**Kick-off: survey drone with vertical take-off**

Survey and search teams in cold regions work where there is no runway and little daylight. They need an unmanned aircraft that rises and lands vertically, then flies its lines on a wing. We will build 30 a year.

**Mission**
- Payload is 0.4 kg: camera, mount and computer. The camera measures 52 × 52 × 36 mm and weighs 260 g. It has four M3 threads on a 38 mm square and looks straight down.
- 20 minutes of survey flight at 20 m/s, plus 3 minutes of hover. It must still fly on its wing at 17 m/s.
- In level hover, lift of at least 1.3 times the weight.

**Size and mass**
- 4.0 kg ready to fly, so that one person can carry it with its kit.
- Span up to 1.8 m. Taken apart, no piece longer than 1.1 m.

**Conditions**
- −30 to +40 °C, falling snow, night. A white light must show below and a green one to both sides.
- It lands on level, firm snow at up to 1.5 m/s.
- The teams' chargers serve 22.2 V lithium packs, so it flies on one.
- Ground crew must be able to cut power to every drive by hand from outside, whatever the flight electronics do.

**Cost**
- Parts and outside work: €5,000 per aircraft. Tooling for the whole type: €10,000.

**Making it**
We are a small unmanned-aircraft firm with an assembly room, a bonding bench and an electronics bench. Our suppliers cover composites, foam cutting, casting, moulding, machining, sheet metal, tube, springs, gears, plastic and metal printing, circuit boards and finishing.

## Design

**Hovering without burdening the cruise**

At 4.0 kg the aircraft weighs 39 N, but I expect to run over that, so I size for 4.8 kg, or 47 N. Hovering draws about 28 A. An 8 Ah pack with 80 % usable then lasts 6.4/28 h, or 14 minutes, and the mission needs 23. So hover stays short, the wing does the survey, and whatever lifts the aircraft must not burden it there.

Separate lift rotors with a pusher would work, but the lift motors and their stopped blades are dead load and drag in cruise. I tilt the lift rotors instead. Three is the smallest number that holds the aircraft level by thrust alone: two in front at y ±520 mm and one at the tail, 858 mm behind them.

The front pair needs something to stand on. Bare booms would leave about 24 dm² of wing, and at 15 m/s (138 Pa), a margin below the required 17, that needs a lift coefficient of 47/(138 × 0.24) = 1.4, too much for thin sections. If the arms are lifting surfaces themselves, the area with the parts across the body is about 41 dm² and the coefficient falls to 0.83. So the arms become a forward-swept foreplane, with elevons on the main wing and a fin with a rudder.

The tail rotor can't stand above the boom, because its 203 mm blades would cut the fin. It hangs below and swings aft to become a pusher. The price is ground clearance: the blades' lowest edges turn about 60 mm above the floor, and the tips would strike at some 7° nose-up.

**Sharing the lift**

With the centre of mass at x 116, the tail carries (388 − 116)/858 = 32 % and each front rotor 34 %. The rotors can give 29, 29 and 22 N. The sum flatters them, since the tail runs out first: 22/0.32 = 69 N in balance, or 1.47 times the weight. The front motors need about 0.55 N m in hover against 0.7 rated. The tail motor needs 0.55 × 15/22 = 0.38 against 0.4, so its heat in hover must be measured before release. All three drive their propellers directly. Front propellers turn opposite ways. The front tilts reach 10° aft of upright, so opposed tilting gives 2 × 16 N × sin 10° × 0.52 m = 2.9 N m of yaw, well above the tail rotor's reaction of under 0.4 N m.

**Arms that neither twist nor fight the cold**

Each arm has a 16 × 14 mm carbon tube swept 16° forward, so that its axis passes about 2 mm from the rotor's centre and thrust hardly twists it. Bending at the body's socket is 29 N × 0.50 m = 14.6 N m, or 90 MPa. Stiffness decides the size. At 100 GPa this tube lets the rotor lean 1.6°, while a 10 × 8 tube would let it lean 7°.

For the skins I compare moulded laminate with printed nylon. Laminate is lighter, but there are at least sixteen different shells, and €10,000 leaves about €600 for each mould set. At 30 aircraft a year I take powder-printed PA12, 0.9 mm thick on the wings and 1.0 on the body, with ribs, plug seats and servo pockets printed in. No print stands taller than 380 mm in the machine, which common ones take, so the body has two bonded seams and each wing one. The body's holes for joiner, arm spars and root pins are drilled to size after printing.

Nylon shrinks about 0.1 mm per metre and degree, and carbon hardly at all. Over 350 mm and 50 K an arm shortens by 1.8 mm. I bond it to its spar at the root only and give its end 2.2 mm to shrink, with a lap inside the tip fairings to close the seam. The wing spar has 4 mm of room for 2.8 mm of movement, and the boom slides on its two stiffeners.

The wing joiner is a 16 × 13 mm tube. In a 3 g pull-up one wing lifts about 37 N at 0.30 m from the root: 11 N m, or 48 MPa.

**Tilting a spinning rotor**

A front rotor at 5,000 rpm holds about 0.49 N m s of spin. Yawing the aircraft at 1 rad/s in cruise puts 0.49 N m on the tilt axis, and the nacelle's weight adds about 0.12. The chosen mini servo gives 0.8 N m rated and 2.2 peak. Tilting at the full 375°/s throws 3.2 N m across the shaft. Its two bearings stand 32 mm apart, so that is 100 N on each, plus up to 58 N from thrust.

A servo straight on the axis would block the way for the motor's wires. So the servo sits beside a hollow 10 mm shaft and drives it through equal gears of module 0.8 with 24 teeth. Peak tooth load is 2.2 N m/9.6 mm = 229 N, about 170 MPa at the root. That rules out plastic, so the gears are hardened 420 stainless. A lip seal keeps snow out of the bearings.

The boom's end is open to snow, where gear teeth would pack. There, two 8.5 mm cranks and a bronze link do the same job, swinging 45° to each side of plumb, well away from dead centre. The bearing and servo mounts are milled from 7075, because bearing bores and gear centres need accuracy that prints don't hold.

The wing surfaces need little. At 25 m/s I estimate 0.05 N m on an elevon, against 0.17 rated.

**Power, warmth and the stop button**

The pack sits on a heating pad between two flat walls, on a laser-cut tray. It feeds a power board through an anti-spark plug. From there 14 AWG pairs run to three controllers, each on a cooling plate: two in the arms at the edge of the rotor wash, one in the belly. The front motors' wires pass through the tilt shafts to plugs in the pods, so they twist instead of flexing in the open. A latching button on the back holds the transistors that feed all motors and servos. Released, it cuts them whatever the autopilot does.

The hatch closes on a foam gasket. Air enters under the nose and leaves by the hatch's rear face, both turned away from falling snow. One lamp shines white from the belly; a green one in the boom also lights two side lenses. The camera stands on four gel dampers of 0.9 N/mm, which gives 18 Hz against rotor speeds of 42 Hz and more.

**Putting it together**

The body is bonded first. The tail unit, arms and wings are built aside. The spar socket is bedded in wet epoxy and cures with both arms plugged in, so the arms align it. The electronics trays are wired outside and slide in through the hatch; loops in their leads let them come out again still connected. For transport, one screw frees each wing and four pinch screws under the hatch free the arms. The battery comes out after the hatch's one screw, its plugs and two straps.

**Check against the brief**

- Payload 0.4 kg: met. Camera, mount and computer come to about 0.33 kg; at the full 0.4 the hover reserve is still 69/47.7 = 1.45.
- Mass 4.0 kg: missed. I estimate about 4.6 kg plus 0.2 kg of wire. Nylon skins and steel legs are the price of the tooling limit. Saving 0.8 kg needs moulded laminate skins at least; their weight has to be worked out, and their moulds would probably overrun the €10,000. The buyer must choose before release: pay for them, or accept 4.8 kg.
- Hover reserve 1.3: met by calculation, 1.47 at 4.8 kg.
- Span 1.8 m: met, 1.60 m. Pieces under 1.1 m: met; the body is 0.98 m with the tail blades turned across.
- Endurance: to be tested. After 3 minutes of hover about 111 Wh remain. At a lift-to-drag ratio of 7, 60 % drive efficiency and 35 W for electronics and heater, cruise takes 260 W, which gives 25 minutes.
- Flight at 17 m/s: to be tested; it needs a lift coefficient of 0.65.
- −30 to +40 °C: the sliding joints have the room. Snow, cold start, battery and the cooling of motors and controllers at +40 °C are to be tested.
- Landing at 1.5 m/s: to be tested. I estimate that the sprung front legs stay elastic to 1.8 m/s; the rear leg is a stiff tube, so its blow on the printed belly must be worked out, and a sprung foot fitted if the belly can't take it.
- 22.2 V: met, by a six-cell pack. Lights: placed as asked, but their LEDs aren't in the model yet and must be chosen and checked at night.
- Hand-operated stop: missed, as the button lies between running propellers. Before release a second stop switch must go in series at a wing tip, clear of the blades; the wing plug then needs a shake test, as a lost contact would stop the drives. That plug has three poles free, but the tip is only 8.5 mm thick and the button on the back reaches 16 mm in. A flatter sealed switch has to be found, and its seat and its wiring through the wing worked out. A transistor that fails short would defeat both switches, so the power board needs a second set in series.
- €5,000 and €10,000: not costed; suppliers' prices must be added up first. Printed skins, bought tubes and standard servos serve both.

Some weak spots stay open. It must lift off and land level. It can't land with its rotors forward, as the front blades are longer than the axis is high, so a way down with a jammed tilt must be found. The centre of mass lies only about 10 mm ahead of the estimated neutral point. Changing the 5 mm battery packer's end moves it just 1 mm, and aft, so the neutral point must be pinned down before the first flight. The pods line up with the arms in hover and stand across the air in cruise. Losing one rotor in hover loses the aircraft; the buyer must be asked about that risk. A fall or a broken blade can hurt someone, so the autopilot must confine hover to a landing area closed to people, and refuse to arm until the area's width has been entered; neither is set up yet. That width must still be worked out before release, from height, wind and how far a broken blade flies. The model still has nylon skins and only the stop button on the back: the wing-tip switch isn't in it yet, nor are laminate skins, should the buyer choose them.

design.py (build123d, millimetres) builds the pieces and their assembly, and ends with product, the parts list, where each made piece names the folder of its shop programs. Its other words: bodies: what moves as one, the first standing still; joins: how the copies of a body hold; joints: a tree, each at 0 in the pose drawn; loops: pins that close a linkage; couples: gears, screws, belts and cables; cables: drawn only; order: each copy with the way it comes from, and how far; show: about six seconds of the product at work; yearly: how many are made in a year; spec: the ratings, loads, sizes and flows of such a product; drives: what moves each axis; tools: tool points with their payload; balances: it walks, flies, swims or balances. Part 1 of 4:

FILE: design.py
import functools
import math
from bisect import bisect
from collections import namedtuple
from itertools import accumulate

from build123d import *


ADD, CUT = Mode.ADD, Mode.SUBTRACT
HERE = Location()
X, Y, Z = Vector(1, 0, 0), Vector(0, 1, 0), Vector(0, 0, 1)
SIDES = (1, -1)  # left, right
FAR = 60  # a cut or a rib that runs right through

# ---- Body. Rows: x, half width, bottom, top, height of the widest line, fullness above and below it
BODY_ROWS = [
    (-484, 23, 116.5, 143.5, 130, 3.5, 3.5), (-450, 23, 116.5, 143.5, 130, 3.5, 3.5), (-410, 23.5, 114, 146, 130, 3.2, 3.5),
    (-360, 24.5, 112, 151, 131, 2.8, 3.3), (-299, 26, 112, 160, 135, 2.5, 3), (-211, 29, 113, 172, 141, 2.3, 2.8),
    (-157, 33, 111, 176, 143, 2.3, 2.8), (-60, 45, 100, 185, 145, 2.3, 3), (10, 53, 92, 196, 145, 2.3, 3.2),
    (70, 58, 87, 209, 145, 2.3, 3.2), (150, 60, 86, 213, 145, 2.3, 3.2), (256, 58, 89, 210, 145, 2.3, 3),
    (346, 46, 100, 192, 145, 2.3, 2.6), (411, 27, 116, 172, 144, 2.1, 2.2), (435, 17, 125, 161, 143, 2, 2),
    (450, 9, 133, 151, 142, 2, 2), (458, 3.5, 138.5, 145.5, 142, 2, 2)]
CANOPY_ROWS = [(15, 49, 92, 205, 145, 2.3, 3.2), (70, 56.5, 87, 211, 145, 2.3, 3.2), *BODY_ROWS[10:]]
TAIL_END, NOSE, NOSE_Z = BODY_ROWS[0][0], BODY_ROWS[-1][0], BODY_ROWS[-1][4]
BODY_WALL, SKIN, RIB, WEB = 1.0, 0.9, 1.0, 1.6
FRONT_JOINT, REAR_JOINT = 80, -215  # bonded seams, so that each length fits the printer
LAP, LAP_INSET, LAP_WALL = 6, 2, 1.2  # spigots of those seams
GLUE, PLAY = 0.2, 0.2  # a side, where a part is bonded into a printed seat or lies in one
DECK = Location((15, 0, 189), (0, 2, 0))  # the hatch's seat; its x runs from the hatch's rear to its front
DECK_LENGTH, DECK_T = 345, 1.2
HATCH_REAR, HATCH_GAP, HATCH_SCREW, HATCH_SEAT = 7, 1, 14, 3
OPENING = [(22, 32), (70, 41), (140, 43.5), (235, 42), (300, 35), (336, 27)]  # x on the deck, half width
GASKET_W, GASKET_T, GASKET_SEAT = 3, 3, 2.1  # squeezed by 30 % in a groove of the hatch
TONGUE_W, TONGUE_Z, TONGUE_T, TONGUE_L, TONGUE_FLARE = 14, 3.5, 2, 4.5, 1
HOOK_X, HOOK_Y, HOOK_T, HOOK_LAP, HOOK_LUG = 180, (38.5, 42), 2.5, 3.5, 8  # two hooks slide under lugs of the deck and keep the hatch from bowing
VENT_PITCH, VENT_W, VENT_H, VENT_Z = 14, 11, 4, 9.5  # cooling air leaves by the hatch's rear face
INLET_X, INLET_Y = 392, 7  # air inlets under the nose; they and the vents face away from falling snow
LENS_TILT, LENS_Z = 28, 130
LENS_OUTLINE = [(-441, 3, 1.5), (-366, -12, 80), (-320, -8, 40), (-293, 0, 4), (-306, 10, 10), (-345, 11, 200)]
STIFFENER_D, STIFFENER_BORE, STIFFENER_Y, STIFFENER_Z, STIFFENER_REAR, STIFFENER_L = 6, 4, 11, 124, -398, 260
STIFFENER_FLOAT = 3  # the stiffeners are bonded in the centre body only, so that the boom can shrink along them in the cold
BOOM_FRAMES = (-232, -399)  # the stiffeners end in blind sockets of the last one, clear of all metal

# ---- Aerofoils. Shapes: share of the chord, share of the thickness. Rows: span, leading edge, trailing edge, thickness, rise
Foil = namedtuple("Foil", "rows shape camber edge")
SLIM = ((0, 0), (0.01, 0.27), (0.04, 0.52), (0.1, 0.77), (0.2, 0.95), (0.32, 1), (0.45, 0.94), (0.6, 0.77), (0.75, 0.54), (0.88, 0.29), (1, 0))
FULL = ((0, 0), (0.01, 0.29), (0.04, 0.56), (0.1, 0.81), (0.2, 0.96), (0.32, 1), (0.45, 0.98), (0.6, 0.88), (0.75, 0.66), (0.88, 0.36), (1, 0))
WING_FOIL = Foil(((60, 118, -116, 30, 0), (170, 81, -122, 24.5, 0), (300, 37, -135, 20.5, 4), (425, -7, -154, 17, 8), (600, -78, -188, 13, 13), (768, -157, -230, 8.5, 18)), SLIM, 0.015, 1)
TIP_FOIL = Foil((WING_FOIL.rows[-1], (776, -166, -232, 8, 18.2), (783, -177, -233, 7, 18.4), (790, -192, -234, 5.5, 18.6), (796, -210, -235, 3.5, 18.8), (800, -229, -236, 1.6, 19)), SLIM, 0.015, 1)
ARM_FOIL = Foil(((62, -60, -312, 32, 0), (170, -35, -238, 30, 0), (280, -12, -168, 28.5, 0), (400, 12, -100, 27, 0), (494, 30, -51, 26.5, 0)), FULL, 0, 1.7)
POD_FOIL = Foil(((-25, 30, -51, 29, 0), (-12, 30, -45, 29.5, 0), (0, 29, -37, 29, 0), (10, 26, -29, 27, 0), (18, 20, -20, 22, 0), (24, 8, -8, 10, 0)), FULL, 0, 1.7)
FIN_FOIL = Foil(((164, -305, -436, 15, 0), (180, -326, -443, 14.5, 0), (215, -364, -459, 13, 0), (270, -423, -484, 9, 0), (305, -461, -499, 6, 0), (325, -486, -508, 3, 0)), SLIM, 0, 1)
FOIL_STEPS = (0.1, 0.2, 0.32, 0.45, 0.57, 0.68, 0.78, 0.87, 0.94, 1)

# ---- Wing
WING = Location((-70, 0, 160), (0, -8, 0))
WING_ROOT, WING_TIP = WING_FOIL.rows[0][0], WING_FOIL.rows[-1][0]
WING_SPLIT = 420.5  # bonded seam, so that each panel fits the printer
WING_LAP, WING_LAP_WALL = 8, 1.2  # that seam's spigot, which also sets the outer panel's incidence
WING_HOLLOW = 766  # the tip is solid beyond this span
WING_RIBS = (120, 171, 262, 345, 510, 595, 681)
ROOT_RIB = 1.3
JOINER_D, JOINER_BORE, JOINER_L, JOINER_Z = 16, 13, 338, 3
JOINER_FLOAT = 1.5  # room at each end, so that wings and body can shrink along the joiner in the cold
JOINER_END = JOINER_L / 2 + JOINER_FLOAT
WING_SPAR_D, WING_SPAR_BORE, WING_SPAR_L = 8, 6, 565
SPAR_FLOAT = 4  # the spar is bonded at its root only, so that the nylon can shrink along it in the cold
WING_SPAR_ROOT, WING_SPAR_END = (66, 68, 0), (-141, 680, 16.5)
PIN_D, PIN_L = 6, 24  # locating pins in the roots
JOINER_HOLE, PIN_HOLE, SPAR_HOLE, HORN_HOLE = 16.1, 6.1, 16.1, 2.1  # drilled to size after printing
WING_PIN, WING_PLUG, WING_LOCK = (95, 1), (-26, 3), (-54, 2.5)  # x and z in the root
LOCK_W, LOCK_T, LOCK_L, LOCK_Y = 12, 7, 11, 54  # the tongue that the wing's lock screw holds
SIGNAL_PLUG, POWER_PLUG, BATTERY_PLUG = (16, 8, 10), (22, 10, 11), (21, 11, 18)  # width, height and length of each half

# ---- Arms
TILT_X, TILT_Z, MOTOR_Y, ARM_PITCH = 388, 172, 520, 12
ARM = Location((TILT_X, 0, TILT_Z), (0, -ARM_PITCH, 0))
ARM_ROOT, ARM_END, ARM_TIP = ARM_FOIL.rows[0][0], 400, ARM_FOIL.rows[-1][0]
ARM_RIBS, ARM_TIP_COLLAR = (150, 235, 350), 386  # the phase wires cross over the spar between the last rib and the tip's collar
ARM_GAP, ARM_SHRINK, ARM_LAP = 1.5, 2.2, 5  # an arm is bonded to its spar at the root only: its end can grow and shrink this far, on a lap inside the fairings
ARM_SPAR_D, ARM_SPAR_BORE, ARM_SPAR_L, ARM_SWEEP = 16, 14, 412, 16
SPAR_FIT = 0.05  # the ground tubes are this much under size
ARM_PIN, ARM_PLUG = (-240, 3), (-180, 0)  # x and z in the root; the pin lies off the chord, so that an arm fits one way only
COOLER_Y, COOLER_CHORD = 297, (0.49, 0.85)
COOLER_W, COOLER_L, PLATE_T, COOLER_HOLES = 50, 54, 1.5, (40, 44)
CONTROLLER = (24, 38, 7)
TAIL_COOLER_X = -99
SOCKET_HALF, SOCKET_H, SOCKET_LUG, SOCKET_FLOOR = 38, 19, 17, 7.5  # the spar socket, measured along a spar from the centre line
LUG_TOP, LUG_BOTTOM, SLIT, PINCH_X, PINCH_AT = 4, -6, 1, -13.2, (17, 31)
LUG_REAR, SOCKET_LEAD_IN = -12.5, 0.8
SADDLE_T, SADDLE_WEB, SADDLE_RIM, SADDLE_BED = 2.4, 2, 2, 0.2  # the socket's seat in the front body, and its bed of epoxy

# ---- Tilt units, about the tilt axis under the motor: x forward, y outboard. All
TILT_POSE, TILT_RANGE = (5, 0), (-10, 90)  # forward from upright
TAIL, TAIL_OPEN = Location((-470, 0, 130)), 18.5
MODULE, TEETH, GEAR_W, BACKLASH = 0.8, 24, 5, 0.05
CENTRES = MODULE * TEETH
GEAR_HUB_D, GEAR_HUB_L, GEAR_BOSS_L, GEAR_FILLET = 13, 5, 0.5, 0.8
GEAR_L = GEAR_W + GEAR_HUB_L + 2 * GEAR_BOSS_L
SPLINE_D, SPLINE_ROOT, SPLINE_TEETH, SPLINE_L = 5.9, 5.4, 25, 3.5  # the 25-tooth spline of standard servos
SHAFT_D, SHAFT_FIT, SHAFT_BORE, COLLAR_D, LEAD_IN = 10, 0.01, 7.2, 12, 0.3
FLATS, FLATS_FIT = 9, 0.04  # across the two flats by which a front shaft drives; room for retaining compound in gear and cradle
BEARING_D, BEARING_W, FLANGE_D, FLANGE_T, ABUTMENT_D = 15, 4, 16.5, 0.8, 11.2  # F6700-2RS; a shoulder of that size touches its inner ring only
RETAINED = 0.02  # room for retaining compound
BEARING_SEAT = BEARING_D + RETAINED
LINER_D, LINER_BORE, LINER_OUT = 7.1, 6.7, 1  # the sleeve that guards the wires in a front shaft
SEAL_D, SEAL_W, SEAL_SEAT, SEAL_OVER = 18, 3, 4.5, 0.2  # lip seal 12 x 18 x 3, with the oversize of its rubber rim
CLIP_GROOVE, CLIP_SLOT, CLIP_T, CLIP_LAND, CLIP_LUG = 9.6, 1.1, 1, 1.3, 3.3  # DIN 471 10 x 1
CLIP_SPARE, SHIM_D, SHIM_T = 0.3, 12, 0.3  # left for the scatter of the stack; at the tail a shim is picked to fill it
SERVO_FRONT, SERVO_BACK, SERVO_T, SERVO_H = 7.5, 28, 15, 28.2  # a 15 mm mini servo, about its output
SERVO_LUGS, SERVO_LUG_T, SERVO_LUG_Z, SERVO_PITCH = 50, 2, -7, (42.5, 7.5)  # its two end lugs, and their four holes
SERVO_MIDDLE, SERVO_SEAT = (SERVO_FRONT - SERVO_BACK) / 2, SERVO_LUG_Z - SERVO_LUG_T
SERVO_ENDS = [SERVO_MIDDLE + side * SERVO_PITCH[0] / 2 for side in SIDES]
SERVO_HOLES = [(x, side * SERVO_PITCH[1] / 2) for x in SERVO_ENDS for side in SIDES]
OUTPUT_SCREW_L, OUTPUT_FLANGE = 6, (6.9, 0.7)  # ISO 7380-2 M3: its flange bears outside the spline
SERVO_GAP, SERVO_PLAY = 1, 0.4  # case to pinion; case to its pocket
POST_W, POST_T, POST_HALF, POST_FOOT, POST_L, POST_SCREWS = 6, 4.5, 7, 2.5, 17.5, (-9, -14.5)  # the posts that carry a front servo's lugs
BLOCK_FACE, BOSS_END = -26, -64.5
GEAR_Y = BOSS_END - FLANGE_T - GEAR_L
SERVO_Y = GEAR_Y + GEAR_BOSS_L - SERVO_GAP
COLLAR_H, BOSS_H, FRAME_H, TRAY_T = 11.5, 10, 7.5, 2  # half heights of the block, and the floor under the servo
KEEL_Y = (-104, -52)  # a keel under the gears' mesh ties the servo to the bearings
SPIGOT_AT, SPIGOT_L, SPIGOT_D, SPIGOT_BORE, SPIGOT_DEEP = (-31, -116), 22, 13.5, 11, 4  # the bore runs this far past the shoulder
SLEEVE_D, SLEEVE_BORE, SPAR_GAP = 13.95, 13.55, 0.3  # a glass sleeve and a gap keep the spigot's aluminium off the spar's carbon
CROSS_PIN_D, CROSS_PIN_L, CROSS_PIN_HOLE, CROSS_PIN_AT = 4, 24, 4.1, 11  # bonded through spar and spigot, free in a waxed slot of the arm: it clocks the unit and backs up the bond
STOP_R, STOP_SWING, STOP_W, STOP_DEEP, STOP_PIN = 11.4, 52, 2.5, 3, 2
FAIRING_SCREWS, FAIRING_HEAD = [(-17, -43), (-17, -111)], 12.6
CRADLE_IN, CRADLE_OUT, CRADLE_HALF, CRADLE_UNDER, CRADLE_TOP = -25, -15, 13, 11, 15
WALL_HALF, WALL_FOOT, PIN_DEEP = 9.5, -11.2, 8.5
CRADLE_SCREW = (CRADLE_IN + CRADLE_OUT) / 2
POD_D, POD_SEAT = 44, -12.4
MOTOR_PLUG, MOTOR_PLUG_Y = (12, 6, 8), 2  # in the pod, so that no plug has to pass the shaft
CHEEK_IN, CHEEK_OUT, CHEEK_R, CHEEK_END = 4.8, 8.8, 10.8, 11.2
FORK_GAP, FORK_L, FORK_FLOOR = 10.6, 69, -7.8
FORK_SCREWS, FORK_SUNK, FORK_SEAT = [(30, -3), (65.5, 0)], 0.3, -13  # M2.5, its head at that z, ends 0.5 under the servo; M3 countersunk
TAIL_SERVO_X, TAIL_SERVO_Y = 48, 8.5  # two equal cranks and a link tilt the tail: no teeth lie in the open end of the boom
CRANK_R, CRANK_T, CRANK_LEAN = 8.5, 4, 45  # the cranks swing this far to each side of plumb
CRANK_FACE = TAIL_SERVO_Y + SERVO_GAP + CRANK_T
LINK_T, LINK_HALF, LINK_EYE, LINK_HOLE = 2, 2, 3.6, 4.03
SHOULDER_D, SHOULDER_L, SHOULDER_HEAD, SHOULDER_THREAD = 4, 2.5, (6, 1.5), 3  # the link's two screws
TAIL_BORE, SPRING_PIN = 6, (3, 1.8, 16)
HUB_HALF, HUB_R, TAIL_PLATE, CONE_SCREW = 4.5, 9, -23.5, -20
CONE_ROWS = [(-15.5, -1, 14, 9.5), (-24, 1, 11, 8.5), (-36, 5, 7, 6), (-45, 8, 4, 4), (-49, 9, 1.6, 1.6)]  # x, z, half width, half height

# ---- Motors and propellers
MOTOR_D, MOTOR_BASE, MOTOR_FOOT, BELL_TOP, MOTOR_H, STATOR_D = 48, 40, 5, 35, 41, 41
FRONT_STACK, TAIL_STACK = 20, 14  # the stators' heights
MOTOR_PCD, MOTOR_RELIEF, PROP_PILOT, PROP_PCD = 25, 9, 4, 12  # motor base 4 x M3 on 25; propeller seat 4 mm pilot, 2 x M3 at 12
HUB_D, HUB_T, CLAMP_D = 22, 8, 20
# radius, leading edge, trailing edge, thickness, blade angle
FRONT_BLADE = [(6, 7, -7, 6, 0), (24, 9, -11, 5.5, 10), (48, 13, -25, 5, 20), (78, 16, -36, 4.5, 20), (120, 15, -31, 4, 16), (170, 12, -23, 3, 12), (215, 9, -15, 2.4, 10), (250, 5, -9, 1.6, 8), (266, 1, -5, 1, 8)]
TAIL_BLADE = [(6, 7, -7, 6, 0), (24, 8, -9, 5.5, 10), (50, 12, -12, 5, 20), (80, 15, -22, 4.5, 20), (108, 15, -31, 4, 17), (140, 14, -25, 3.2, 14), (175, 12, -17, 2.4, 11), (203, 9, -10, 1.4, 10)]
PROP_POSE = (46, 116, 80)

# ---- Elevons and rudder, about the hinge line: x forward, y to the tip, the linkage at -z. All
Surface = namedtuple("Surface", "hinge start end reach sunk points")
HINGE_GAP, BEVEL, THROW, HORN, HORN_T, ROD_D, ROD_BEND, ROD_LEG = 0.4, 25, 20, 13, 2, 2, 3, 4
WING_SERVO_FRONT, WING_SERVO_BACK, WING_SERVO_T, WING_SERVO_H, WING_SERVO_Y = 6, 17.5, 8, 22, -3
COVER_Y, COVER_SCREWS, COVER_T = (-32, 8), (-29, 5), 1.2
KNUCKLE_D, KNUCKLE_L, POINT_D, POINT_L = 3.4, 3.2, 2, 11
FIN = Location((0, 0, 0), (90, 0, 0))
FIN_ROOT, FIN_TOP, FIN_HOLLOW, FIN_NOTCH = FIN_FOIL.rows[0][0], FIN_FOIL.rows[-1][0], 290, -402
FIN_RODS, FIN_ROD_D, FIN_ROD_L, FIN_WAY = (-347, -396), 4, 24, (-388, -353)
FIN_FRAMES, FIN_FRAME_T, FIN_FRAME_DEEP = (FIN_RODS[0], STIFFENER_REAR), 4, 5  # two rings in the boom carry the fin past the side lenses

# ---- Legs. The front ones are spring wire, as carbon rod can't be bent
LEG_D, LEG_HOLE, FOOT_D = 5, 5.1, 10  # a leg slides into its socket, and its brace's screw keeps it there
LEG_ROOT, LEG_SPLAY, LEG_SLOPE = (120, 10), 23.5, 30
LEG_UPPER, LEG_RADIUS, LEG_BEND, LEG_LOWER, LEG_SOCKET = 126, 200, 14, 54, 30
BRACE_AT, BRACE_D, BRACE_PAD, BRACE_TAB = 104, 7, (187, 57, 105), 3
REAR_LEG_X, REAR_LEG_L, REAR_LEG_D, REAR_LEG_BORE = -143, 124, 6, 4
LEG_BOX, LEG_BEAM_X, LEG_BEAM_T, LEG_BOX_T = (114, 188), 126, 3, 1  # a box in the belly takes the front legs' moments

# ---- Inside. All
PILOT_22, PILOT_29, INSERT_M3, INSERT_M4 = 1.7, 2.3, 4, 5  # holes for tapping screws and heat-set inserts
TAPPED_DEEP = 9.5  # pilot holes of the 2.9 screws
CLEAR_22, CLEAR_M25, CLEAR_M3, CLEAR_M4, SINK_M3 = 2.5, 2.9, 3.4, 4.5, 6.72  # ISO 10642 head
BATTERY, HEATER, BUMPER, PACKER = (165, 64, 54), (150, 60, 1.5), (62, 54, 1.5), (62, 28, 5)
BATTERY_X = 141  # puts the centre of mass 10 ahead of the neutral point in cruise; the packer may go to its front, for a heavier camera
BULKHEAD_X, BATTERY_STOP = BATTERY_X + BATTERY[0] / 2 + BUMPER[2], BATTERY_X - BATTERY[0] / 2 - PACKER[2]  # flat walls take both ends of the pack
BULKHEAD_T, BULKHEAD_Z, BULKHEAD_RIBS, BULKHEAD_WINDOW = 2, (101, 164), (-26.5, 0, 26.5), (36, 50, 110, 156)
BATTERY_TRAY_Z, BATTERY_TRAY_T, BATTERY_TRAY_X, BATTERY_TONGUE = 106, 1, (42, BULKHEAD_X - 0.5), (20, 6.5)  # the tongue's half width and length
BATTERY_TRAY_WINDOWS = (78, 204, 7)  # first x, last x, count: all lie under the heating pad, so that its leads cross no cut edge
STRAPS, STRAP_W, STRAP_T = (100, 199), 20, 1
HANDLE_W, HANDLE_T, HANDLE_RISE, HANDLE_LAP = 15, 0.8, 18, 45
BATTERY_SOCKET, SOCKET_PROUD = (46.5, 0, 163), 4  # it faces up, within the hatch's opening
TRAY_FOOT, TRAY_SCREW_Z, LOWER_Z, UPPER_Z, TRAY_PLATE, TRAY_HALF = BATTERY_TRAY_Z + BATTERY_TRAY_T, 104, 116, 141, 1.5, 31
LOWER_REAR, UPPER_REAR, STOP_WALL, STOP_FOOT = -45, -70, 2, 111
TRAY_LEGS = [(x, y) for x in (47.5, -25) for y in (27, -27)]  # the front two also clamp the battery tray
BOARD_X, BOARD_L, BOARD_W, BOARD_T, BOARD_PITCH, BOARD_Z = 15, 72, 46, 1.6, 30.5, 121.5  # holes on the 30.5 square of flight controllers
PADS = {"battery": [(31, 5.5), (31, -5.5)], "left": [(-3, 19), (-9, 19)], "right": [(-3, -19), (-9, -19)], "tail": [(-32, 9), (-32, 3)], "servo": [(-32, -5), (-32, -9.5)],
        "regulator 1": [(23.5, 19.5)], "regulator 2": [(31.5, -19.5)], "heater": [(31.5, 19.5)], "sense": [(23, -19.5)], "stop": [(7, -19.5)]}  # on the power board: plus and minus, or the middle of a plug
WIRE_HOLES = {"battery": 4.4, "left": 3, "right": 3, "tail": 3, "servo": 1.6}
SERVO_BOARD_X, SERVO_BOARD_L, SERVO_BOARD_W, SERVO_BOARD_POST, SERVO_BOARD_SCREWS = -29, 36, 47, 3, [(14, 19), (14, -19), (-14, 12)]
OUTLET_X, OUTLET_PITCH, OUTLETS = -1, 7.5, ("left tilt", "left elevon", "rudder", "tail tilt", "right elevon", "right tilt")
SERVO_INLET, SERVO_INLET_HOLE, SERVO_SIGNALS = [(-14, 0), (-14, -6.5)], 2.15, (13, 0)  # plus and minus; the plug from the autopilot
SINK_X, SINK_Z, SINK_L, SINK_W, SINK_HOLES, SINK_OPENING = 218, 87, 54, 58, (47, 51), (43, 46)  # computer and video transmitter sit on a finned plate in the belly
SINK_FINS, SINK_FIN_T, SINK_FIN_H, SINK_SLOT = 9, 1.2, 8, 4
STUB_D, STUB_L, STUBS = 6, 36, {"telemetry": (64, 40, 104), "video": (250, 40, 104)}  # antennas under the belly, by their upper ends
DIPOLE_D, DIPOLE_L, DIPOLE_X, DIPOLE_RAKE, DIPOLE_SUNK = 4, 110, -319.5, 47, 4  # the pilot's antenna, in the fin's nose
LAMP_X, LAMP_BOARD_D, LAMP_LENS_D, LAMP_LENS_T, LAMP_SEAT, LAMP_SCREWS = (-28, -350), 28, 32, 2, 6.2, 21
LAMP_PLUG = (0, 5)
BUTTON, BUTTON_D, BUTTON_PANEL = (0, 0, 196), 12, 4.5
CAMERA_X, CAMERA_Z, CAMERA, CAMERA_LENS, CAMERA_HOLES = 305, 125, (52, 52, 36), (34, 21), 38
DAMPER_D, DAMPER_H, DAMPER_STUD, DAMPER_NUT, DAMPER_GRID = 10, 12, 6, 4, (68, 36)  # on four gel dampers the camera swings at 18 Hz, well under the rotors' 42 and more
WINDOW_D, WINDOW_T, WINDOW_Z = 40, 1.5, 90.5
SHELF_X, SHELF_Z, SHELF_T, SENSOR_X = 352, 160, 1.2, 372
PITOT_D, PITOT_L, PITOT_TAIL, HOSE_D, STATIC_Z, STATIC_D = 4, 24, 6, 3, 145, 1.5
UPPER_TOP, LOWER_TOP = UPPER_Z + TRAY_PLATE, LOWER_Z + TRAY_PLATE
DAMPING_PAD, AUTOPILOT, AUTOPILOT_X = (36, 36, 2), (38, 38, 20), 12
COMPUTER, RADIO, SERVO_REGULATOR, REGULATOR, AIRSPEED, SATELLITE = (22, 44, 9), (17, 34, 7), (20, 42, 11), (16, 26, 6), (20, 14, 8), (30, 10)
COMPUTER_X, VIDEO_X, RECEIVER_X, TELEMETRY_X, TELEMETRY_Z = 208.5, 230, -59, 64, 91
SERVO_REGULATOR_X, REGULATOR_Y = -33, 15


# ================================================================ Shapes and features

def sin(degrees):
    return math.sin(math.radians(degrees))


def cos(degrees):
    return math.cos(math.radians(degrees))


def tan(degrees):
    return math.tan(math.radians(degrees))


def spot(frame, at, side=1):
    """The point `at` of a frame; on the right side (-1) its mirror image."""
    p = (frame * Pos(Vector(at))).position
    return Vector(p.X, side * p.Y, p.Z)


def way(frame, along=Z, side=1):
    return spot(frame, along, side) - spot(frame, (0, 0, 0), side)


def put(frame, at, z=Z, x=None, side=1):
    """A place within a frame, by its origin and its z and x axes."""
    x = x or (X if abs(Vector(z).X) < 0.9 else Y)
    return Location(Plane(spot(frame, at, side), x_dir=way(frame, x, side), z_dir=way(frame, z, side)))


def block(xs, ys, zs, at=HERE, mode=ADD):
    """A box between two x, two y and two z; one number stands for plus and minus."""
    spans = [s if isinstance(s, tuple) else (-s, s) for s in (xs, ys, zs)]
    with Locations(at * Pos(*(sum(s) / 2 for s in spans))):
        Box(*(abs(b - a) for a, b in spans), mode=mode)


def pin(d, z0, z1, at=HERE, mode=ADD):
    with Locations(at * Pos(0, 0, (z0 + z1) / 2)):
        Cylinder(d / 2, abs(z1 - z0), mode=mode)


def turned(profile, at=HERE, mode=ADD):
    """A profile of (radius, z), revolved about z."""
    face = Face(Wire.make_polygon([(r, 0, z) for r, z in profile]))
    revolve(face.moved(at), Axis.Z.located(at), mode=mode)


def countersink(at, mode=ADD):
    """Room for an M3 countersunk screw whose head lies at z = 0."""
    turned([(0, -12), (CLEAR_M3 / 2, -12), (CLEAR_M3 / 2, (CLEAR_M3 - SINK_M3) / 2), (SINK_M3 / 2, 0), (SINK_M3 / 2, 4), (0, 4)], at, mode)


def bends(corners):
    """For each corner (x, y, radius) of a closed outline: where its arc starts and ends, and its radius, negative where it turns clockwise."""
    out = []
    for before, corner, after in zip(corners[-1:] + corners[:-1], corners, corners[1:] + corners[:1]):
        p, r = Vector(*corner[:2]), corner[2] if len(corner) > 2 else 0
        a, b = (p - Vector(*before[:2])).normalized(), (Vector(*after[:2]) - p).normalized()
        turn = math.atan2(a.cross(b).Z, a.dot(b))
        reach = r * math.tan(abs(turn) / 2)
        out.append((p - a * reach, p + b * reach, math.copysign(r, turn)))
    return out


def outline(corners):
    arcs, edges = bends(corners), []
    for (_, last, _), (start, end, r) in zip(arcs[-1:] + arcs[:-1], arcs):
        if (start - last).length > 1e-6:
            edges.append(Edge.make_line(last, start))
        if r:
            chord = end - start
            sag = r - math.copysign(math.sqrt(r * r - chord.length ** 2 / 4), r)
            edges.append(Edge.make_three_point_arc(start, (start + end) / 2 + chord.normalized().cross(Z) * sag, end))
    return Face(Wire(edges))


def prism(corners, z0, z1, at=HERE, mode=ADD):
    extrude(outline(corners).moved(at * Pos(0, 0, z0)), amount=z1 - z0, dir=way(at), mode=mode)


def rectangle(x0, x1, y0, y1, r=0):
    return [(x0, y0, r), (x1, y0, r), (x1, y1, r), (x0, y1, r)]


def grid(dx, dy):
    return [(i * dx / 2, j * dy / 2) for i, j in ((1, 1), (-1, 1), (-1, -1), (1, -1))]


def steps(first, last, count):
    return [first + (last - first) * k / (count - 1) for k in range(count)]


def blend(rows, s):
    """The row at s, on curves that pass through the given rows and never overshoot them."""
    rates = [[(v - u) / (b[0] - a[0]) for u, v in zip(a, b)] for a, b in zip(rows, rows[1:])]
    slopes = [rates[0], *([2 * p * q / (p + q) if p * q > 0 else 0 for p, q in zip(a, b)] for a, b in zip(rates, rates[1:])), rates[-1]]
    k = min(max(bisect([r[0] for r in rows], s) - 1, 0), len(rows) - 2)
    h = rows[k + 1][0] - rows[k][0]
    t = (s - rows[k][0]) / h
    return [(1 + 2 * t) * (1 - t) ** 2 * a + t * (1 - t) ** 2 * h * p + t * t * (3 - 2 * t) * b + t * t * (t - 1) * h * q for a, b, p, q in zip(rows[k], rows[k + 1], slopes[k], slopes[k + 1])]


def body_section(x, inset=0, rows=BODY_ROWS):
    """The body's outline across x, or the outline that lies inset inside its surface."""
    row, ahead = blend(rows, x), blend(rows, x + 0.1)
    half, low, high = (row[i] + sign * inset * math.hypot(1, (ahead[i] - row[i]) * 10) for i, sign in ((1, -1), (2, 1), (3, -1)))
    mid, edges = row[4], []
    for rise, n in ((high - mid, row[5]), (low - mid, row[6])):
        fine = [Vector(x, half * math.copysign(abs(cos(a)) ** (2 / n), cos(a)), mid + rise * (sin(a) ** (2 / n) if 0 < a < 180 else 0)) for a in steps(0, 180, 361)]
        run = [0, *accumulate((b - a).length for a, b in zip(fine, fine[1:]))]
        marks = [(bisect(run, s) - 1, s) for s in steps(0, run[-1], 13)[1:-1]]
        points = [fine[0], *(fine[i] + (fine[i + 1] - fine[i]) * ((s - run[i]) / (run[i + 1] - run[i])) for i, s in marks), fine[-1]]
        upright = Z * math.copysign(run[-1] / 12, rise)
        edges.append(Edge.make_spline(points, [upright, -upright], parameters=list(range(13)), scale=False))
    return Wire(edges)


def hull(stations, inset=0, rows=BODY_ROWS):
    return Solid.make_loft([body_section(x, inset, rows) for x in stations])


def hull_plug(x, inset, x0, x1, mode=ADD):
    """The inset section at x, drawn straight from x0 to x1."""
    extrude(Face(body_section(x, inset)).moved(Pos(x0 - x, 0, 0)), amount=x1 - x0, dir=X, mode=mode)


def belly(x):
    return blend(BODY_ROWS, x)[2]


def foil_point(foil, y, share, face=0):
    """At span y and that share of the chord: on the upper face (1), the lower face (-1) or the mean line (0)."""
    _, front, rear, thick, rise = blend(foil.rows, y)
    half = thick / 2 * blend([(math.sqrt(a), b) for a, b in foil.shape], math.sqrt(share))[1] + foil.edge / 2 * share ** 2
    return Vector(front + share * (rear - front), y, rise + 4 * foil.camber * (front - rear) * share * (1 - share) + face * half)


def foil_section(foil, y, wall=0):
    """The aerofoil at span y, or the room inside its skin."""
    last = 1
    if wall:
        deep = lambda share: (foil_point(foil, y, share, 1) - foil_point(foil, y, share, -1)).Z
        for _ in range(6):
            last -= (deep(last) - 2 * wall - 1) / (deep(last) - deep(last - 0.01)) * 0.01
    rim = lambda s: foil_point(foil, y, s * s * last, 1 if s > 0 else -1)
    marks = [*(-s for s in FOIL_STEPS[::-1]), 0, *FOIL_STEPS]
    points = [rim(s) + (Y.cross(rim(s + 0.005) - rim(s - 0.005)).normalized() * -wall if wall else Vector()) for s in marks]
    return Wire([Edge.make_spline(points, parameters=marks), Edge.make_line(points[-1], points[0])])


def foil_solid(foil, stations, wall=0):
    return Solid.make_loft([foil_section(foil, y, wall) for y in stations])


def stub(foil, frame, wall=0):
    """The root section, drawn straight across the body."""
    root = foil.rows[0][0]
    half = root - (ROOT_RIB if wall else 0)
    return Solid.extrude(Face(foil_section(foil, root, wall)).moved(Pos(0, -half - root, 0)), Y * 2 * half).moved(frame)


def rib(foil, y0, y1, posts, last=0.7, flange=2.4):
    """A rib from y0 to y1, with lightening holes between its posts (x, half width)."""
    _, front, rear, *_ = blend(foil.rows, y0)
    share = lambda x: (front - x) / (front - rear)
    ends = [0.07, *(share(x + sign * half) for x, half in sorted(posts, reverse=True) for sign in (1, -1)), last]
    with BuildPart() as plate:
        block((rear - 5, front + 5), (y0, y1), FAR)
        for a, b in zip(ends[::2], ends[1::2]):
            if (b - a) * (front - rear) > 5:
                rim = [foil_point(foil, y0, s, face) - Z * face * flange for face, run in ((1, steps(a, b, 3)), (-1, steps(b, a, 3))) for s in run]
                prism([(p.X, p.Z) for p in rim], -y1 - 1, -y0 + 1, Rot(90, 0, 0), CUT)
    return plate.part


def mirrored(shape):
    with BuildPart() as other:
        add(shape)
        mirror(about=Plane.XZ, mode=Mode.REPLACE)
    return other.part


# ================================================================ Frames that several pieces share

def hinge_line(root, tip):
    along = (tip - root).normalized()
    forward = (X - along * along.X).normalized()
    return Location(Plane(root, x_dir=forward, z_dir=forward.cross(along)))


ELEVON = Surface(hinge_line(foil_point(WING_FOIL, 300, 0.775), foil_point(WING_FOIL, 660, 0.73)), -8, 362, 60, -3, (16, 180, 335))
RUDDER = Surface(hinge_line(Vector(-415, 185, 0), Vector(-496, FIN_TOP, 0)), -FAR, 200, 36, 0, (-8, 75))
SURFACES = [(ELEVON, WING * ELEVON.hinge, 1), (ELEVON, WING * ELEVON.hinge, -1), (RUDDER, FIN * RUDDER.hinge, 1)]
WING_SPAR = hinge_line(Vector(WING_SPAR_ROOT), Vector(WING_SPAR_END))
SHOULDER = (MOTOR_Y + SPIGOT_AT[1]) / cos(ARM_SWEEP)  # from the centre line along the spar to the tilt block
SPAR_APEX = SPIGOT_AT[0] - SHOULDER * sin(ARM_SWEEP)
SWEPT = Rot(0, 0, -ARM_SWEEP)
SPAR_WAY = way(SWEPT, Y)
ARM_SPAR = Pos(SPAR_APEX, 0, 0) * SWEPT
SOCKET = ARM * Pos(SPAR_APEX, 0, 0)
CROSS_PIN = ARM_SPAR * Pos(0, SHOULDER - CROSS_PIN_AT, 0)


def cooler_seat():
    """The cooling plate's underside, on the arm's rear slope."""
    front, rear = (foil_point(ARM_FOIL, COOLER_Y, share, 1) for share in COOLER_CHORD)
    inner, outer = (foil_point(ARM_FOIL, COOLER_Y + side * COOLER_L / 2, sum(COOLER_CHORD) / 2, 1) for side in (-1, 1))
    up = (front - rear).cross(outer - inner).normalized()
    return Location(Plane((front + rear) / 2 - up * 0.8, x_dir=(outer - inner).cross(up), z_dir=up))


ARM_COOLER = cooler_seat()
BELLY_SLOPE = Vector(COOLER_L, 0, belly(TAIL_COOLER_X + COOLER_L / 2) - belly(TAIL_COOLER_X - COOLER_L / 2))
TAIL_COOLER = put(HERE, (TAIL_COOLER_X, 0, belly(TAIL_COOLER_X) - 0.8), Y.cross(BELLY_SLOPE), Y)
SINK = Pos(SINK_X, 0, SINK_Z) * Rot(180, 0, 0)  # z points out, as at the cooling plates
DIPOLE = put(HERE, (DIPOLE_X, FIN_ROOT, 0), (-sin(DIPOLE_RAKE), cos(DIPOLE_RAKE), 0), Z)  # in the fin's frame
LAMPS = [Pos(x, 0, min(belly(x - LAMP_LENS_D / 2), belly(x + LAMP_LENS_D / 2)) - 1) for x in LAMP_X]
LEG_DROP = LEG_UPPER * sin(LEG_SLOPE) + LEG_RADIUS * (cos(LEG_SLOPE - LEG_BEND) - cos(LEG_SLOPE)) + LEG_LOWER * sin(LEG_SLOPE - LEG_BEND)
LEG = Pos(*LEG_ROOT, LEG_DROP + FOOT_D / 2) * Rot(0, 0, 90 - LEG_SPLAY) * Rot(0, LEG_SLOPE, 0)  # x runs down the left leg
LEG_TOE = Pos(LEG_UPPER, 0, LEG_RADIUS) * Rot(0, -LEG_BEND, 0) * Pos(LEG_LOWER, 0, -LEG_RADIUS)
BRACE_SEAT = spot(LEG.inverse(), BRACE_PAD)
LENS = put(HERE, (0, 0, LENS_Z), (0, -cos(LENS_TILT), sin(LENS_TILT)), X)  # the right one
DAMPER_Z = CAMERA_Z - PLATE_T - DAMPER_H
STATIC_PORT = put(HERE, (SENSOR_X, blend(BODY_ROWS, SENSOR_X)[1], STATIC_Z), Y)
DAMPERS = [Pos(CAMERA_X + x, y, DAMPER_Z) for x, y in grid(*DAMPER_GRID)]
MOTOR_HOLES = grid(MOTOR_PCD * cos(45), MOTOR_PCD * cos(45))
STOP_ANGLE = sum(TILT_RANGE) / 2 + ARM_PITCH  # the stop pin lies this far below the cradle's rearward line
STOP_HOLES = [(side * -STOP_R * cos(STOP_ANGLE), -STOP_R * sin(STOP_ANGLE)) for side in SIDES]


def wing_root(at, z=Y, side=1):
    return put(WING, (at[0], WING_ROOT, at[1]), z, X, side)


def arm_root(at, frame=ARM, side=1, sign=1):
    """A place in the arm's root face; z runs along the spar, outward (1) or inward (-1)."""
    return put(frame, (at[0], ARM_ROOT, at[1]), SPAR_WAY * sign, way(SWEPT, X), side)


def opening(grown=0):
    """The hatch opening on the deck."""
    last = len(OPENING) - 1
    half = [(x + grown * ((k == last) - (k == 0)), y + grown, 8 + grown if k in (0, last) else 100 + grown) for k, (x, y) in enumerate(OPENING)]
    return [(x, -y, r) for x, y, r in half] + half[::-1]


# ================================================================ Seats that several skins have

def plug_housing(size, at):
    block(size[0] / 2 + 1.2, size[1] / 2 + 1.2, (-3, size[2] + 1.2), at)


def plug_pocket(size, at):
    """The plug lies on the ledge at the pocket's floor; its wires pass through."""
    block(size[0] / 2 + PLAY, size[1] / 2 + PLAY, (-5, size[2]), at)
    block(size[0] / 2 - 1.2, size[1] / 2 - 1.2, (0, size[2] + 3), at)


def cooler_frame(at):
    block(COOLER_W / 2 + 2, COOLER_L / 2 + 2, (-1.2, 6), at)
    for x, y in grid(*COOLER_HOLES):
        pin(5.5, -8, 0, at * Pos(x, y))


def cooler_recess(at):
    prism(rectangle(-COOLER_W / 2 - 0.2, COOLER_W / 2 + 0.2, -COOLER_L / 2 - 0.2, COOLER_L / 2 + 0.2, 4), 0, 8, at)
    block(CONTROLLER[0] / 2 + 3, CONTROLLER[1] / 2 + 5, (-4, 1), at)
    for x, y in grid(*COOLER_HOLES):
        pin(PILOT_22, -6.2, 1, at * Pos(x, y))


def stub_boss(name):
    pin(STUB_D + 3, -20, 0, Pos(STUBS[name]))


def stub_hole(name):
    pin(STUB_D + 2 * GLUE, -STUB_L, 1, Pos(STUBS[name]))


def lamp_bosses(at):
    pin(LAMP_LENS_D + 3, -1, LAMP_SEAT + 1.2, at)
    for side in SIDES:
        pin(5.5, 0, LAMP_SEAT + 6.5, at * Pos(side * LAMP_SCREWS / 2, 0))


def lamp_well(at):
    pin(LAMP_LENS_D + 2 * PLAY, -1, LAMP_LENS_T, at)
    pin(LAMP_BOARD_D + 0.6, 0, LAMP_SEAT, at)
    block(7, 12, (1, LAMP_SEAT + 3), at)
    for side in SIDES:
        pin(PILOT_22, 1, LAMP_SEAT + 8, at * Pos(side * LAMP_SCREWS / 2, 0))


def servo_bay(surface):
    """Solid round the servo, the hinge points and the cut-out of a control surface."""
    at, reach = surface.hinge, surface.reach
    block((reach - WING_SERVO_BACK - 1.3, reach + 10.3), (COVER_Y[0] - 1.2, COVER_Y[1] + 1.2), (-FAR, surface.sunk + WING_SERVO_T / 2 + 1.2), at)
    block((-FAR - 20, HINGE_GAP + RIB), (surface.start - 1.8, surface.end + 1.8), FAR, at)
    for y in surface.points:
        block((0, POINT_L + 1.2), (y - 3, y + 3), FAR, at)


def hinge_holes(surface, sign):
    for y in surface.points:
        pin(KNUCKLE_D + 0.8, -2, 2, put(surface.hinge, (0, y, 0), Y))
        pin(POINT_D + 2 * GLUE, 0, POINT_L, put(surface.hinge, (0, y, 0), X * sign))


def arm_slot(surface):
    block((surface.reach - 7.5, surface.reach + 7.5), (WING_SERVO_Y - 0.1, HORN_T / 2 + 0.6), (-FAR, surface.sunk + WING_SERVO_T / 2), surface.hinge)


def cover_screws(surface):
    return [(surface.reach - 6, y, surface.sunk - WING_SERVO_T / 2 - COVER_T) for y in COVER_SCREWS]


def servo_pocket(surface):
    at, reach, low, high = surface.hinge, surface.reach, surface.sunk - WING_SERVO_T / 2, surface.sunk + WING_SERVO_T / 2
    block((reach - WING_SERVO_BACK - PLAY, reach + WING_SERVO_FRONT + PLAY), (WING_SERVO_Y - WING_SERVO_H - PLAY, WING_SERVO_Y + PLAY), (low - 1, high), at)
    block((reach - WING_SERVO_BACK - PLAY, reach + 9 + PLAY), (COVER_Y[0] - PLAY, COVER_Y[1] + PLAY), (-FAR, low), at)
    arm_slot(surface)
    pin(4, 0, 12, put(at, (reach - 13, WING_SERVO_Y - WING_SERVO_H + 1, surface.sunk), -Y))  # the servo's lead
    for screw in cover_screws(surface):
        pin(PILOT_22, 0, 8, at * Pos(screw))


def surface_cut_out(surface):
    block((-FAR - 20, HINGE_GAP), (surface.start - 0.8, surface.end + 0.8), FAR, surface.hinge)
    hinge_holes(surface, 1)


def bevelled(surface, inset=0):
    """All that lies behind the double bevel of a control surface's nose."""
    nose = -HINGE_GAP - inset
    prism([(nose, -0.8), (nose, 0.8), (nose - 20 * tan(BEVEL), 20.8), (-FAR, 20.8), (-FAR, -20.8), (nose - 20 * tan(BEVEL), -20.8)], -surface.end + inset, -surface.start - inset, surface.hinge * Rot(90, 0, 0))


def horn(surface):
    prism([(-14, -1), (-2.5, -HORN - 3, 3), (5.5, -HORN - 3, 2.5), (-4, -4), (-4, -1)], -HORN_T / 2, HORN_T / 2, surface.hinge * Rot(90, 0, 0))
    pin(HORN_HOLE, -HORN_T, HORN_T, put(surface.hinge, (0, 0, -HORN), Y), CUT)


def servo_cover(surface, skin):
    reach = surface.reach
    with BuildPart() as cover:
        block((reach - WING_SERVO_BACK, reach + 9), COVER_Y, (-FAR, surface.sunk - WING_SERVO_T / 2), surface.hinge)
        with BuildPart(mode=CUT):
            arm_slot(surface)
            for screw in cover_screws(surface):
                pin(CLEAR_22, -1, 3, surface.hinge * Pos(screw))
                pin(4.6, -10, 0, surface.hinge * Pos(screw))
        add(skin, mode=Mode.INTERSECT)
    return cover.part


def deck_cut():
    block((0, DECK_LENGTH), FAR + 10, (0, FAR), DECK)
    prism(opening(), -DECK_T - 3, 1, DECK)

# ================================================================ Body

def make_front_body():
    stations = [NOSE - (NOSE - FRONT_JOINT) * t ** 1.5 for t in steps(1, 0, 19)]
    window = Pos(CAMERA_X, 0, WINDOW_Z)
    legs = [put(LEG, (0, 0, 0), X, Y, side) for side in SIDES]
    pads = [put(LEG, BRACE_SEAT, X, Y, side) for side in SIDES]
    spars = [put(ARM * ARM_SPAR, (0, 0, 0), Y, X, side) for side in SIDES]
    across, bed = put(HERE, (0, 0, 0), X, Y), -SOCKET_H / 2 - SADDLE_BED
    with BuildPart() as leg_box:  # its lid also carries the battery tray
        block(LEG_BOX, FAR + 10, (BATTERY_TRAY_Z - LEG_BOX_T, BATTERY_TRAY_Z))
        for x, thick in ((LEG_BEAM_X, LEG_BEAM_T), (LEG_BOX[1] - WEB / 2, WEB)):
            block((x - thick / 2, x + thick / 2), FAR + 10, (FAR, BATTERY_TRAY_Z))
        for side in SIDES:
            block(LEG_BOX, (side * 28, side * (28 + WEB)), (FAR, BATTERY_TRAY_Z))
            prism(rectangle(LEG_BEAM_X + 22, LEG_BOX[1] - 10, *sorted((side * 35, side * 47)), 5), BATTERY_TRAY_Z - 2, BATTERY_TRAY_Z, mode=CUT)
        prism(rectangle(LEG_BEAM_X + 12, LEG_BOX[1] - 8, -20, 20, 12), BATTERY_TRAY_Z - 2, BATTERY_TRAY_Z, mode=CUT)
    with BuildPart() as bulkhead:  # the battery's front stop; its ribs lean on the saddle's cross web
        block((BULKHEAD_X, BULKHEAD_X + BULKHEAD_T), FAR + 10, BULKHEAD_Z)
        for y in BULKHEAD_RIBS:
            block((BULKHEAD_X, BULKHEAD_X + BULKHEAD_T + 3), (y - WEB / 2, y + WEB / 2), BULKHEAD_Z)
            block((-32, SADDLE_WEB + 1), (y - WEB / 2, y + WEB / 2), (-34, bed - 1), SOCKET)
        block((0, BULKHEAD_X), FAR, (FAR, 220), mode=CUT)
        for side in SIDES:
            prism(rectangle(*sorted(side * y for y in BULKHEAD_WINDOW[:2]), *BULKHEAD_WINDOW[2:], 5), BULKHEAD_X - 1, BULKHEAD_X + BULKHEAD_T + 1, across, CUT)
        block((BULKHEAD_X - 1, BULKHEAD_X + BATTERY_TONGUE[1] + 1), BATTERY_TONGUE[0] + 0.5, (BATTERY_TRAY_Z, TRAY_FOOT + 2 * PLAY), mode=CUT)
    with BuildPart() as saddle:  # its rim places the spar socket, and the spars line it up while the epoxy cures
        prism(socket_outline(SADDLE_BED + WEB), bed - SADDLE_T, bed + SADDLE_RIM, SOCKET)
        prism(socket_outline(SADDLE_BED), bed, FAR, SOCKET, CUT)
        block((SADDLE_WEB, SADDLE_WEB + WEB), SOCKET_HALF - 4, (-FAR - 10, bed - 1), SOCKET)
        block(SOCKET_H / 2 - 1.5, WEB / 2, (-FAR - 10, bed - 1), SOCKET)
    with BuildPart() as frames:
        block((0, DECK_LENGTH + 1.5), FAR + 10, (-DECK_T, FAR), DECK)
        block((DECK_LENGTH, DECK_LENGTH + TONGUE_L - 2), TONGUE_W / 2 + 3, (-DECK_T, FAR), DECK)
        block((FRONT_JOINT - 2, FRONT_JOINT + LAP + 1), FAR + 10, (FAR, 220))
        block((SHELF_X, SENSOR_X + 22), FAR, (SHELF_Z - SHELF_T, SHELF_Z))
        block(SINK_L / 2 + 2, SINK_W / 2 + 2, (-1.2, 6), SINK)
        for x, y in grid(*SINK_HOLES):
            pin(5.5, -8, 0, SINK * Pos(x, y))
        stub_boss("video")
        pin(WINDOW_D + 4, -1, 9, window)
        pin(HOSE_D + 3.5, -7, 2, STATIC_PORT)
        for side in SIDES:  # gussets of the hooks' lugs
            prism([(side * HOOK_Y[1], -HOOK_T), (side * FAR, -HOOK_T - 10), (side * FAR, 0), (side * HOOK_Y[1], 0)], HOOK_X + HOOK_LUG - WEB, HOOK_X + HOOK_LUG, put(DECK, (0, 0, 0), X, Y))
        add([leg_box.part, bulkhead.part, saddle.part])
        for at in DAMPERS:
            pin(8, -25, 0, at)
        for side, leg, pad, spar in zip(SIDES, legs, pads, spars):
            with BuildPart():
                pin(LEG_D + 5, -3, LEG_SOCKET, leg)
                block(WEB / 2, (-FAR, 0), (0, LEG_SOCKET), put(LEG, (0, 0, 0), X, Y * side, side))
                block(LEG_BOX, FAR, (BATTERY_TRAY_Z, 2 * FAR), mode=CUT)
            pin(9, -12, 0, pad)
            pin(ARM_SPAR_D + 3, SOCKET_HALF + 1, ARM_ROOT + 10, spar)
            block(0.6, 20, (SOCKET_HALF + 10, ARM_ROOT + 10), spar)
            pin(PIN_D + 3, -3, PIN_L / 2 + 1.5, arm_root(ARM_PIN, ARM, side, -1))
            plug_housing(POWER_PLUG, arm_root(ARM_PLUG, ARM, side, -1))
    with BuildPart() as body:
        add(hull(stations))
        add(stub(ARM_FOIL, ARM))
        with BuildPart():
            pin(WINDOW_D + 4, 0, 12, window)
            block(SINK_L / 2 + 1, SINK_W / 2 + 1, (-6, 0), SINK)
            for leg, pad in zip(legs, pads):
                pin(LEG_D + 5, 14, LEG_SOCKET, leg)
                pin(9, -8, 0, pad)
        with BuildPart(mode=CUT):
            add(hull([FRONT_JOINT - 1, *stations[1:-2], NOSE - 11], BODY_WALL))
            add(stub(ARM_FOIL, ARM, BODY_WALL))
            add(frames.part, mode=CUT)
        with BuildPart(mode=CUT):
            deck_cut()
            low, high = TONGUE_Z - PLAY, TONGUE_Z + TONGUE_T  # the tongue's slot, with a flared mouth
            prism([(-1, low - TONGUE_FLARE - 1), (TONGUE_FLARE, low), (TONGUE_L + 1, low), (TONGUE_L + 1, high), (TONGUE_FLARE, high), (-1, high + TONGUE_FLARE + 1)],
                  -TONGUE_W / 2 - 0.5, TONGUE_W / 2 + 0.5, DECK * Pos(DECK_LENGTH, 0, 0) * Rot(90, 0, 0))
            block(SINK_OPENING[0] / 2, SINK_OPENING[1] / 2, (-8, 1), SINK)
            block(SINK_L / 2 + PLAY, SINK_W / 2 + PLAY, (0, 8), SINK)
            for x, y in grid(*SINK_HOLES):
                pin(PILOT_22, -6.2, 1, SINK * Pos(x, y))
            stub_hole("video")
            pin(WINDOW_D + 1, -1, WINDOW_T, window)
            pin(WINDOW_D - 4, 0, 14, window)
            pin(PITOT_D + 2 * GLUE, -PITOT_L, 1, put(HERE, (NOSE, 0, NOSE_Z), X))
            pin(STATIC_D, -8, 3, STATIC_PORT)
            pin(HOSE_D + GLUE, -8, -3, STATIC_PORT)
            for at in DAMPERS:
                pin(INSERT_M3, -DAMPER_STUD - 1, 1, at)
            for side, leg, pad, spar in zip(SIDES, legs, pads, spars):
                prism(rectangle(INLET_X - 8, INLET_X + 8, side * INLET_Y - 2, side * INLET_Y + 2, 1.9), belly(INLET_X) - 8, belly(INLET_X) + 8)
                drilled(LEG_HOLE, LEG_SOCKET + 20, leg * Pos(0, 0, LEG_SOCKET + 20), mode=ADD)
                pin(PILOT_29, -8.5, 1, pad)
                pin(SPAR_HOLE, SOCKET_HALF, ARM_ROOT + 12, spar)
                pin(PIN_HOLE, -4, PIN_L / 2 + 3, arm_root(ARM_PIN, ARM, side, -1))
                plug_pocket(POWER_PLUG, arm_root(ARM_PLUG, ARM, side, -1))
        for side in SIDES:
            block((HOOK_X, HOOK_X + HOOK_LUG), (side * HOOK_Y[0], side * (HOOK_Y[1] + 6)), (-HOOK_T, 0), DECK)
        with BuildPart(mode=CUT):  # the seat of the centre body's spigot
            hull_plug(FRONT_JOINT, LAP_INSET, FRONT_JOINT - 2, FRONT_JOINT + LAP + 2)
            block((0, DECK_LENGTH), FAR + 10, (-DECK_T - 0.5, FAR), DECK, CUT)
    return body.part


def make_centre_body():
    feet = [Pos(x, y, BATTERY_TRAY_Z if x > BATTERY_TRAY_X[0] else TRAY_FOOT) for x, y in TRAY_LEGS]
    stiffeners = [put(HERE, (STIFFENER_REAR + STIFFENER_FLOAT + STIFFENER_L, side * STIFFENER_Y, STIFFENER_Z), -X) for side in SIDES]
    joiner, hatch_screw = put(WING, (0, 0, JOINER_Z), Y), DECK * Pos(HATCH_SCREW, 0, 0)
    rear_leg = Pos(REAR_LEG_X, 0, FOOT_D / 2 + REAR_LEG_L)
    with BuildPart() as frames:
        block((-1.5, DECK_LENGTH), FAR + 10, (-DECK_T, FAR), DECK)
        block((FRONT_JOINT - 2.5, FRONT_JOINT + 2), FAR + 10, (FAR, 220))
        block((REAR_JOINT - 2, REAR_JOINT + 2.5), FAR, (FAR, 220))
        block((REAR_LEG_X - 0.75, REAR_LEG_X + 0.75), FAR, (FAR, STIFFENER_Z + 7))
        block((-20, 11), WEB / 2, (-30, -6), rear_leg)
        pin(REAR_LEG_D + 4, -30, 2, rear_leg)
        pin(JOINER_D + 2.6, -WING_ROOT - 1, WING_ROOT + 1, joiner)  # carry-through
        block(0.6, WING_ROOT + 1, (JOINER_Z, FAR), WING)
        pin(9, -7.2, 0, hatch_screw)
        pin(BUTTON_D + 6, -BUTTON_PANEL, 1, Pos(BUTTON))
        block(RADIO[0] / 2, RADIO[1] / 2, (-10, 0), Pos(TELEMETRY_X, 0, TELEMETRY_Z))
        stub_boss("telemetry")
        lamp_bosses(LAMPS[0])
        cooler_frame(TAIL_COOLER)
        for at in feet:
            pin(8.5, -25, 0, at)
        for side, stiffener in zip(SIDES, stiffeners):
            pin(STIFFENER_D + 2.4, -1.2, 12, stiffener)
            pin(PIN_D + 3, -3, PIN_L / 2 + 1.5, wing_root(WING_PIN, -Y, side))
            plug_housing(SIGNAL_PLUG, wing_root(WING_PLUG, -Y, side))
            block(LOCK_W / 2 + 1.5, 20, (-3, LOCK_L + 1.5), wing_root(WING_LOCK, -Y, side))
    with BuildPart() as body:
        add(hull(steps(REAR_JOINT, FRONT_JOINT, 14)))
        add(stub(WING_FOIL, WING))
        with BuildPart():
            pin(LAMP_LENS_D + 3, 0, LAMP_SEAT + 1, LAMPS[0])
            block(COOLER_W / 2 + 1, COOLER_L / 2 + 1, (-6, 0), TAIL_COOLER)
            pin(BUTTON_D + 5, -4, 0, Pos(BUTTON))
            pin(REAR_LEG_D + 4, -26, -10, rear_leg)
        with BuildPart(mode=CUT):
            add(hull(steps(REAR_JOINT - 1, FRONT_JOINT + 1, 14), BODY_WALL))
            add(stub(WING_FOIL, WING, BODY_WALL))
            add(frames.part, mode=CUT)
        with BuildPart():  # spigots for the front body and the boom
            hull_plug(FRONT_JOINT, LAP_INSET + GLUE, FRONT_JOINT - 1, FRONT_JOINT + LAP)
            hull_plug(REAR_JOINT, LAP_INSET + GLUE, REAR_JOINT - LAP, REAR_JOINT + 1)
            block((0, DECK_LENGTH), FAR + 10, (-DECK_T - 1, FAR), DECK, CUT)
        with BuildPart(mode=CUT):
            hull_plug(FRONT_JOINT, LAP_INSET + GLUE + LAP_WALL, FRONT_JOINT - 3, FRONT_JOINT + LAP + 1)
            hull_plug(REAR_JOINT, LAP_INSET + GLUE + LAP_WALL, REAR_JOINT - LAP - 1, REAR_JOINT + 3)
            block((0, DECK_LENGTH), FAR + 10, (-DECK_T - 0.5, FAR), DECK, CUT)
        with BuildPart(mode=CUT):
            deck_cut()
            pin(INSERT_M3, -6, 1, hatch_screw)  # blind, so that no water passes the gasket here
            pin(BUTTON_D + 2 * PLAY, -8, 2, Pos(BUTTON))
            pin(JOINER_HOLE, -WING_ROOT - 1, WING_ROOT + 1, joiner)
            pin(REAR_LEG_D + 2 * GLUE, -40, 0, rear_leg)
            stub_hole("telemetry")
            lamp_well(LAMPS[0])
            cooler_recess(TAIL_COOLER)
            for x, y in TRAY_LEGS:
                pin(CLEAR_M3, -1, 5, Pos(x, y, TRAY_SCREW_Z))
                pin(6, -25, 0, Pos(x, y, TRAY_SCREW_Z))
            for side, stiffener in zip(SIDES, stiffeners):
                pin(STIFFENER_D + 1.5 * GLUE, 0, 14, stiffener)
                pin(PIN_HOLE, -4, PIN_L / 2 + 3, wing_root(WING_PIN, -Y, side))
                plug_pocket(SIGNAL_PLUG, wing_root(WING_PLUG, -Y, side))
                block(LOCK_W / 2 + PLAY, LOCK_T / 2 + PLAY, (-1, LOCK_L + 0.3), wing_root(WING_LOCK, -Y, side))
                pin(CLEAR_M4, -4, 1, lock_screw(side))
                pin(8, 0, 12, lock_screw(side))
    return body.part


def lock_screw(side):
    return put(WING, (WING_LOCK[0], LOCK_Y, WING_LOCK[1] - LOCK_T / 2 - 2), -Z, X, side)


def lens_window(side, gap=0):
    """The prism that cuts a lamp window through the boom's side."""
    face = outline(LENS_OUTLINE)
    face = Face(face.outer_wire().offset_2d(gap)) if gap else face
    window = Solid.extrude(face.moved(LENS * Pos(0, 0, 13)), way(LENS) * 25)
    return window.mirror(Plane.XZ) if side > 0 else window


@functools.cache
def boom_skin():
    return hull(steps(TAIL_END, REAR_JOINT, 14)), hull(steps(TAIL_END - 1, REAR_JOINT + 1, 14), BODY_WALL)


REAR_FORK_SCREW = put(TAIL, (*FORK_SCREWS[0], FORK_SEAT), -Z)
FRONT_FORK_SCREW = put(TAIL, (*FORK_SCREWS[1], belly(TAIL.position.X + FORK_SCREWS[1][0]) + FORK_SUNK - TAIL.position.Z), -Z)
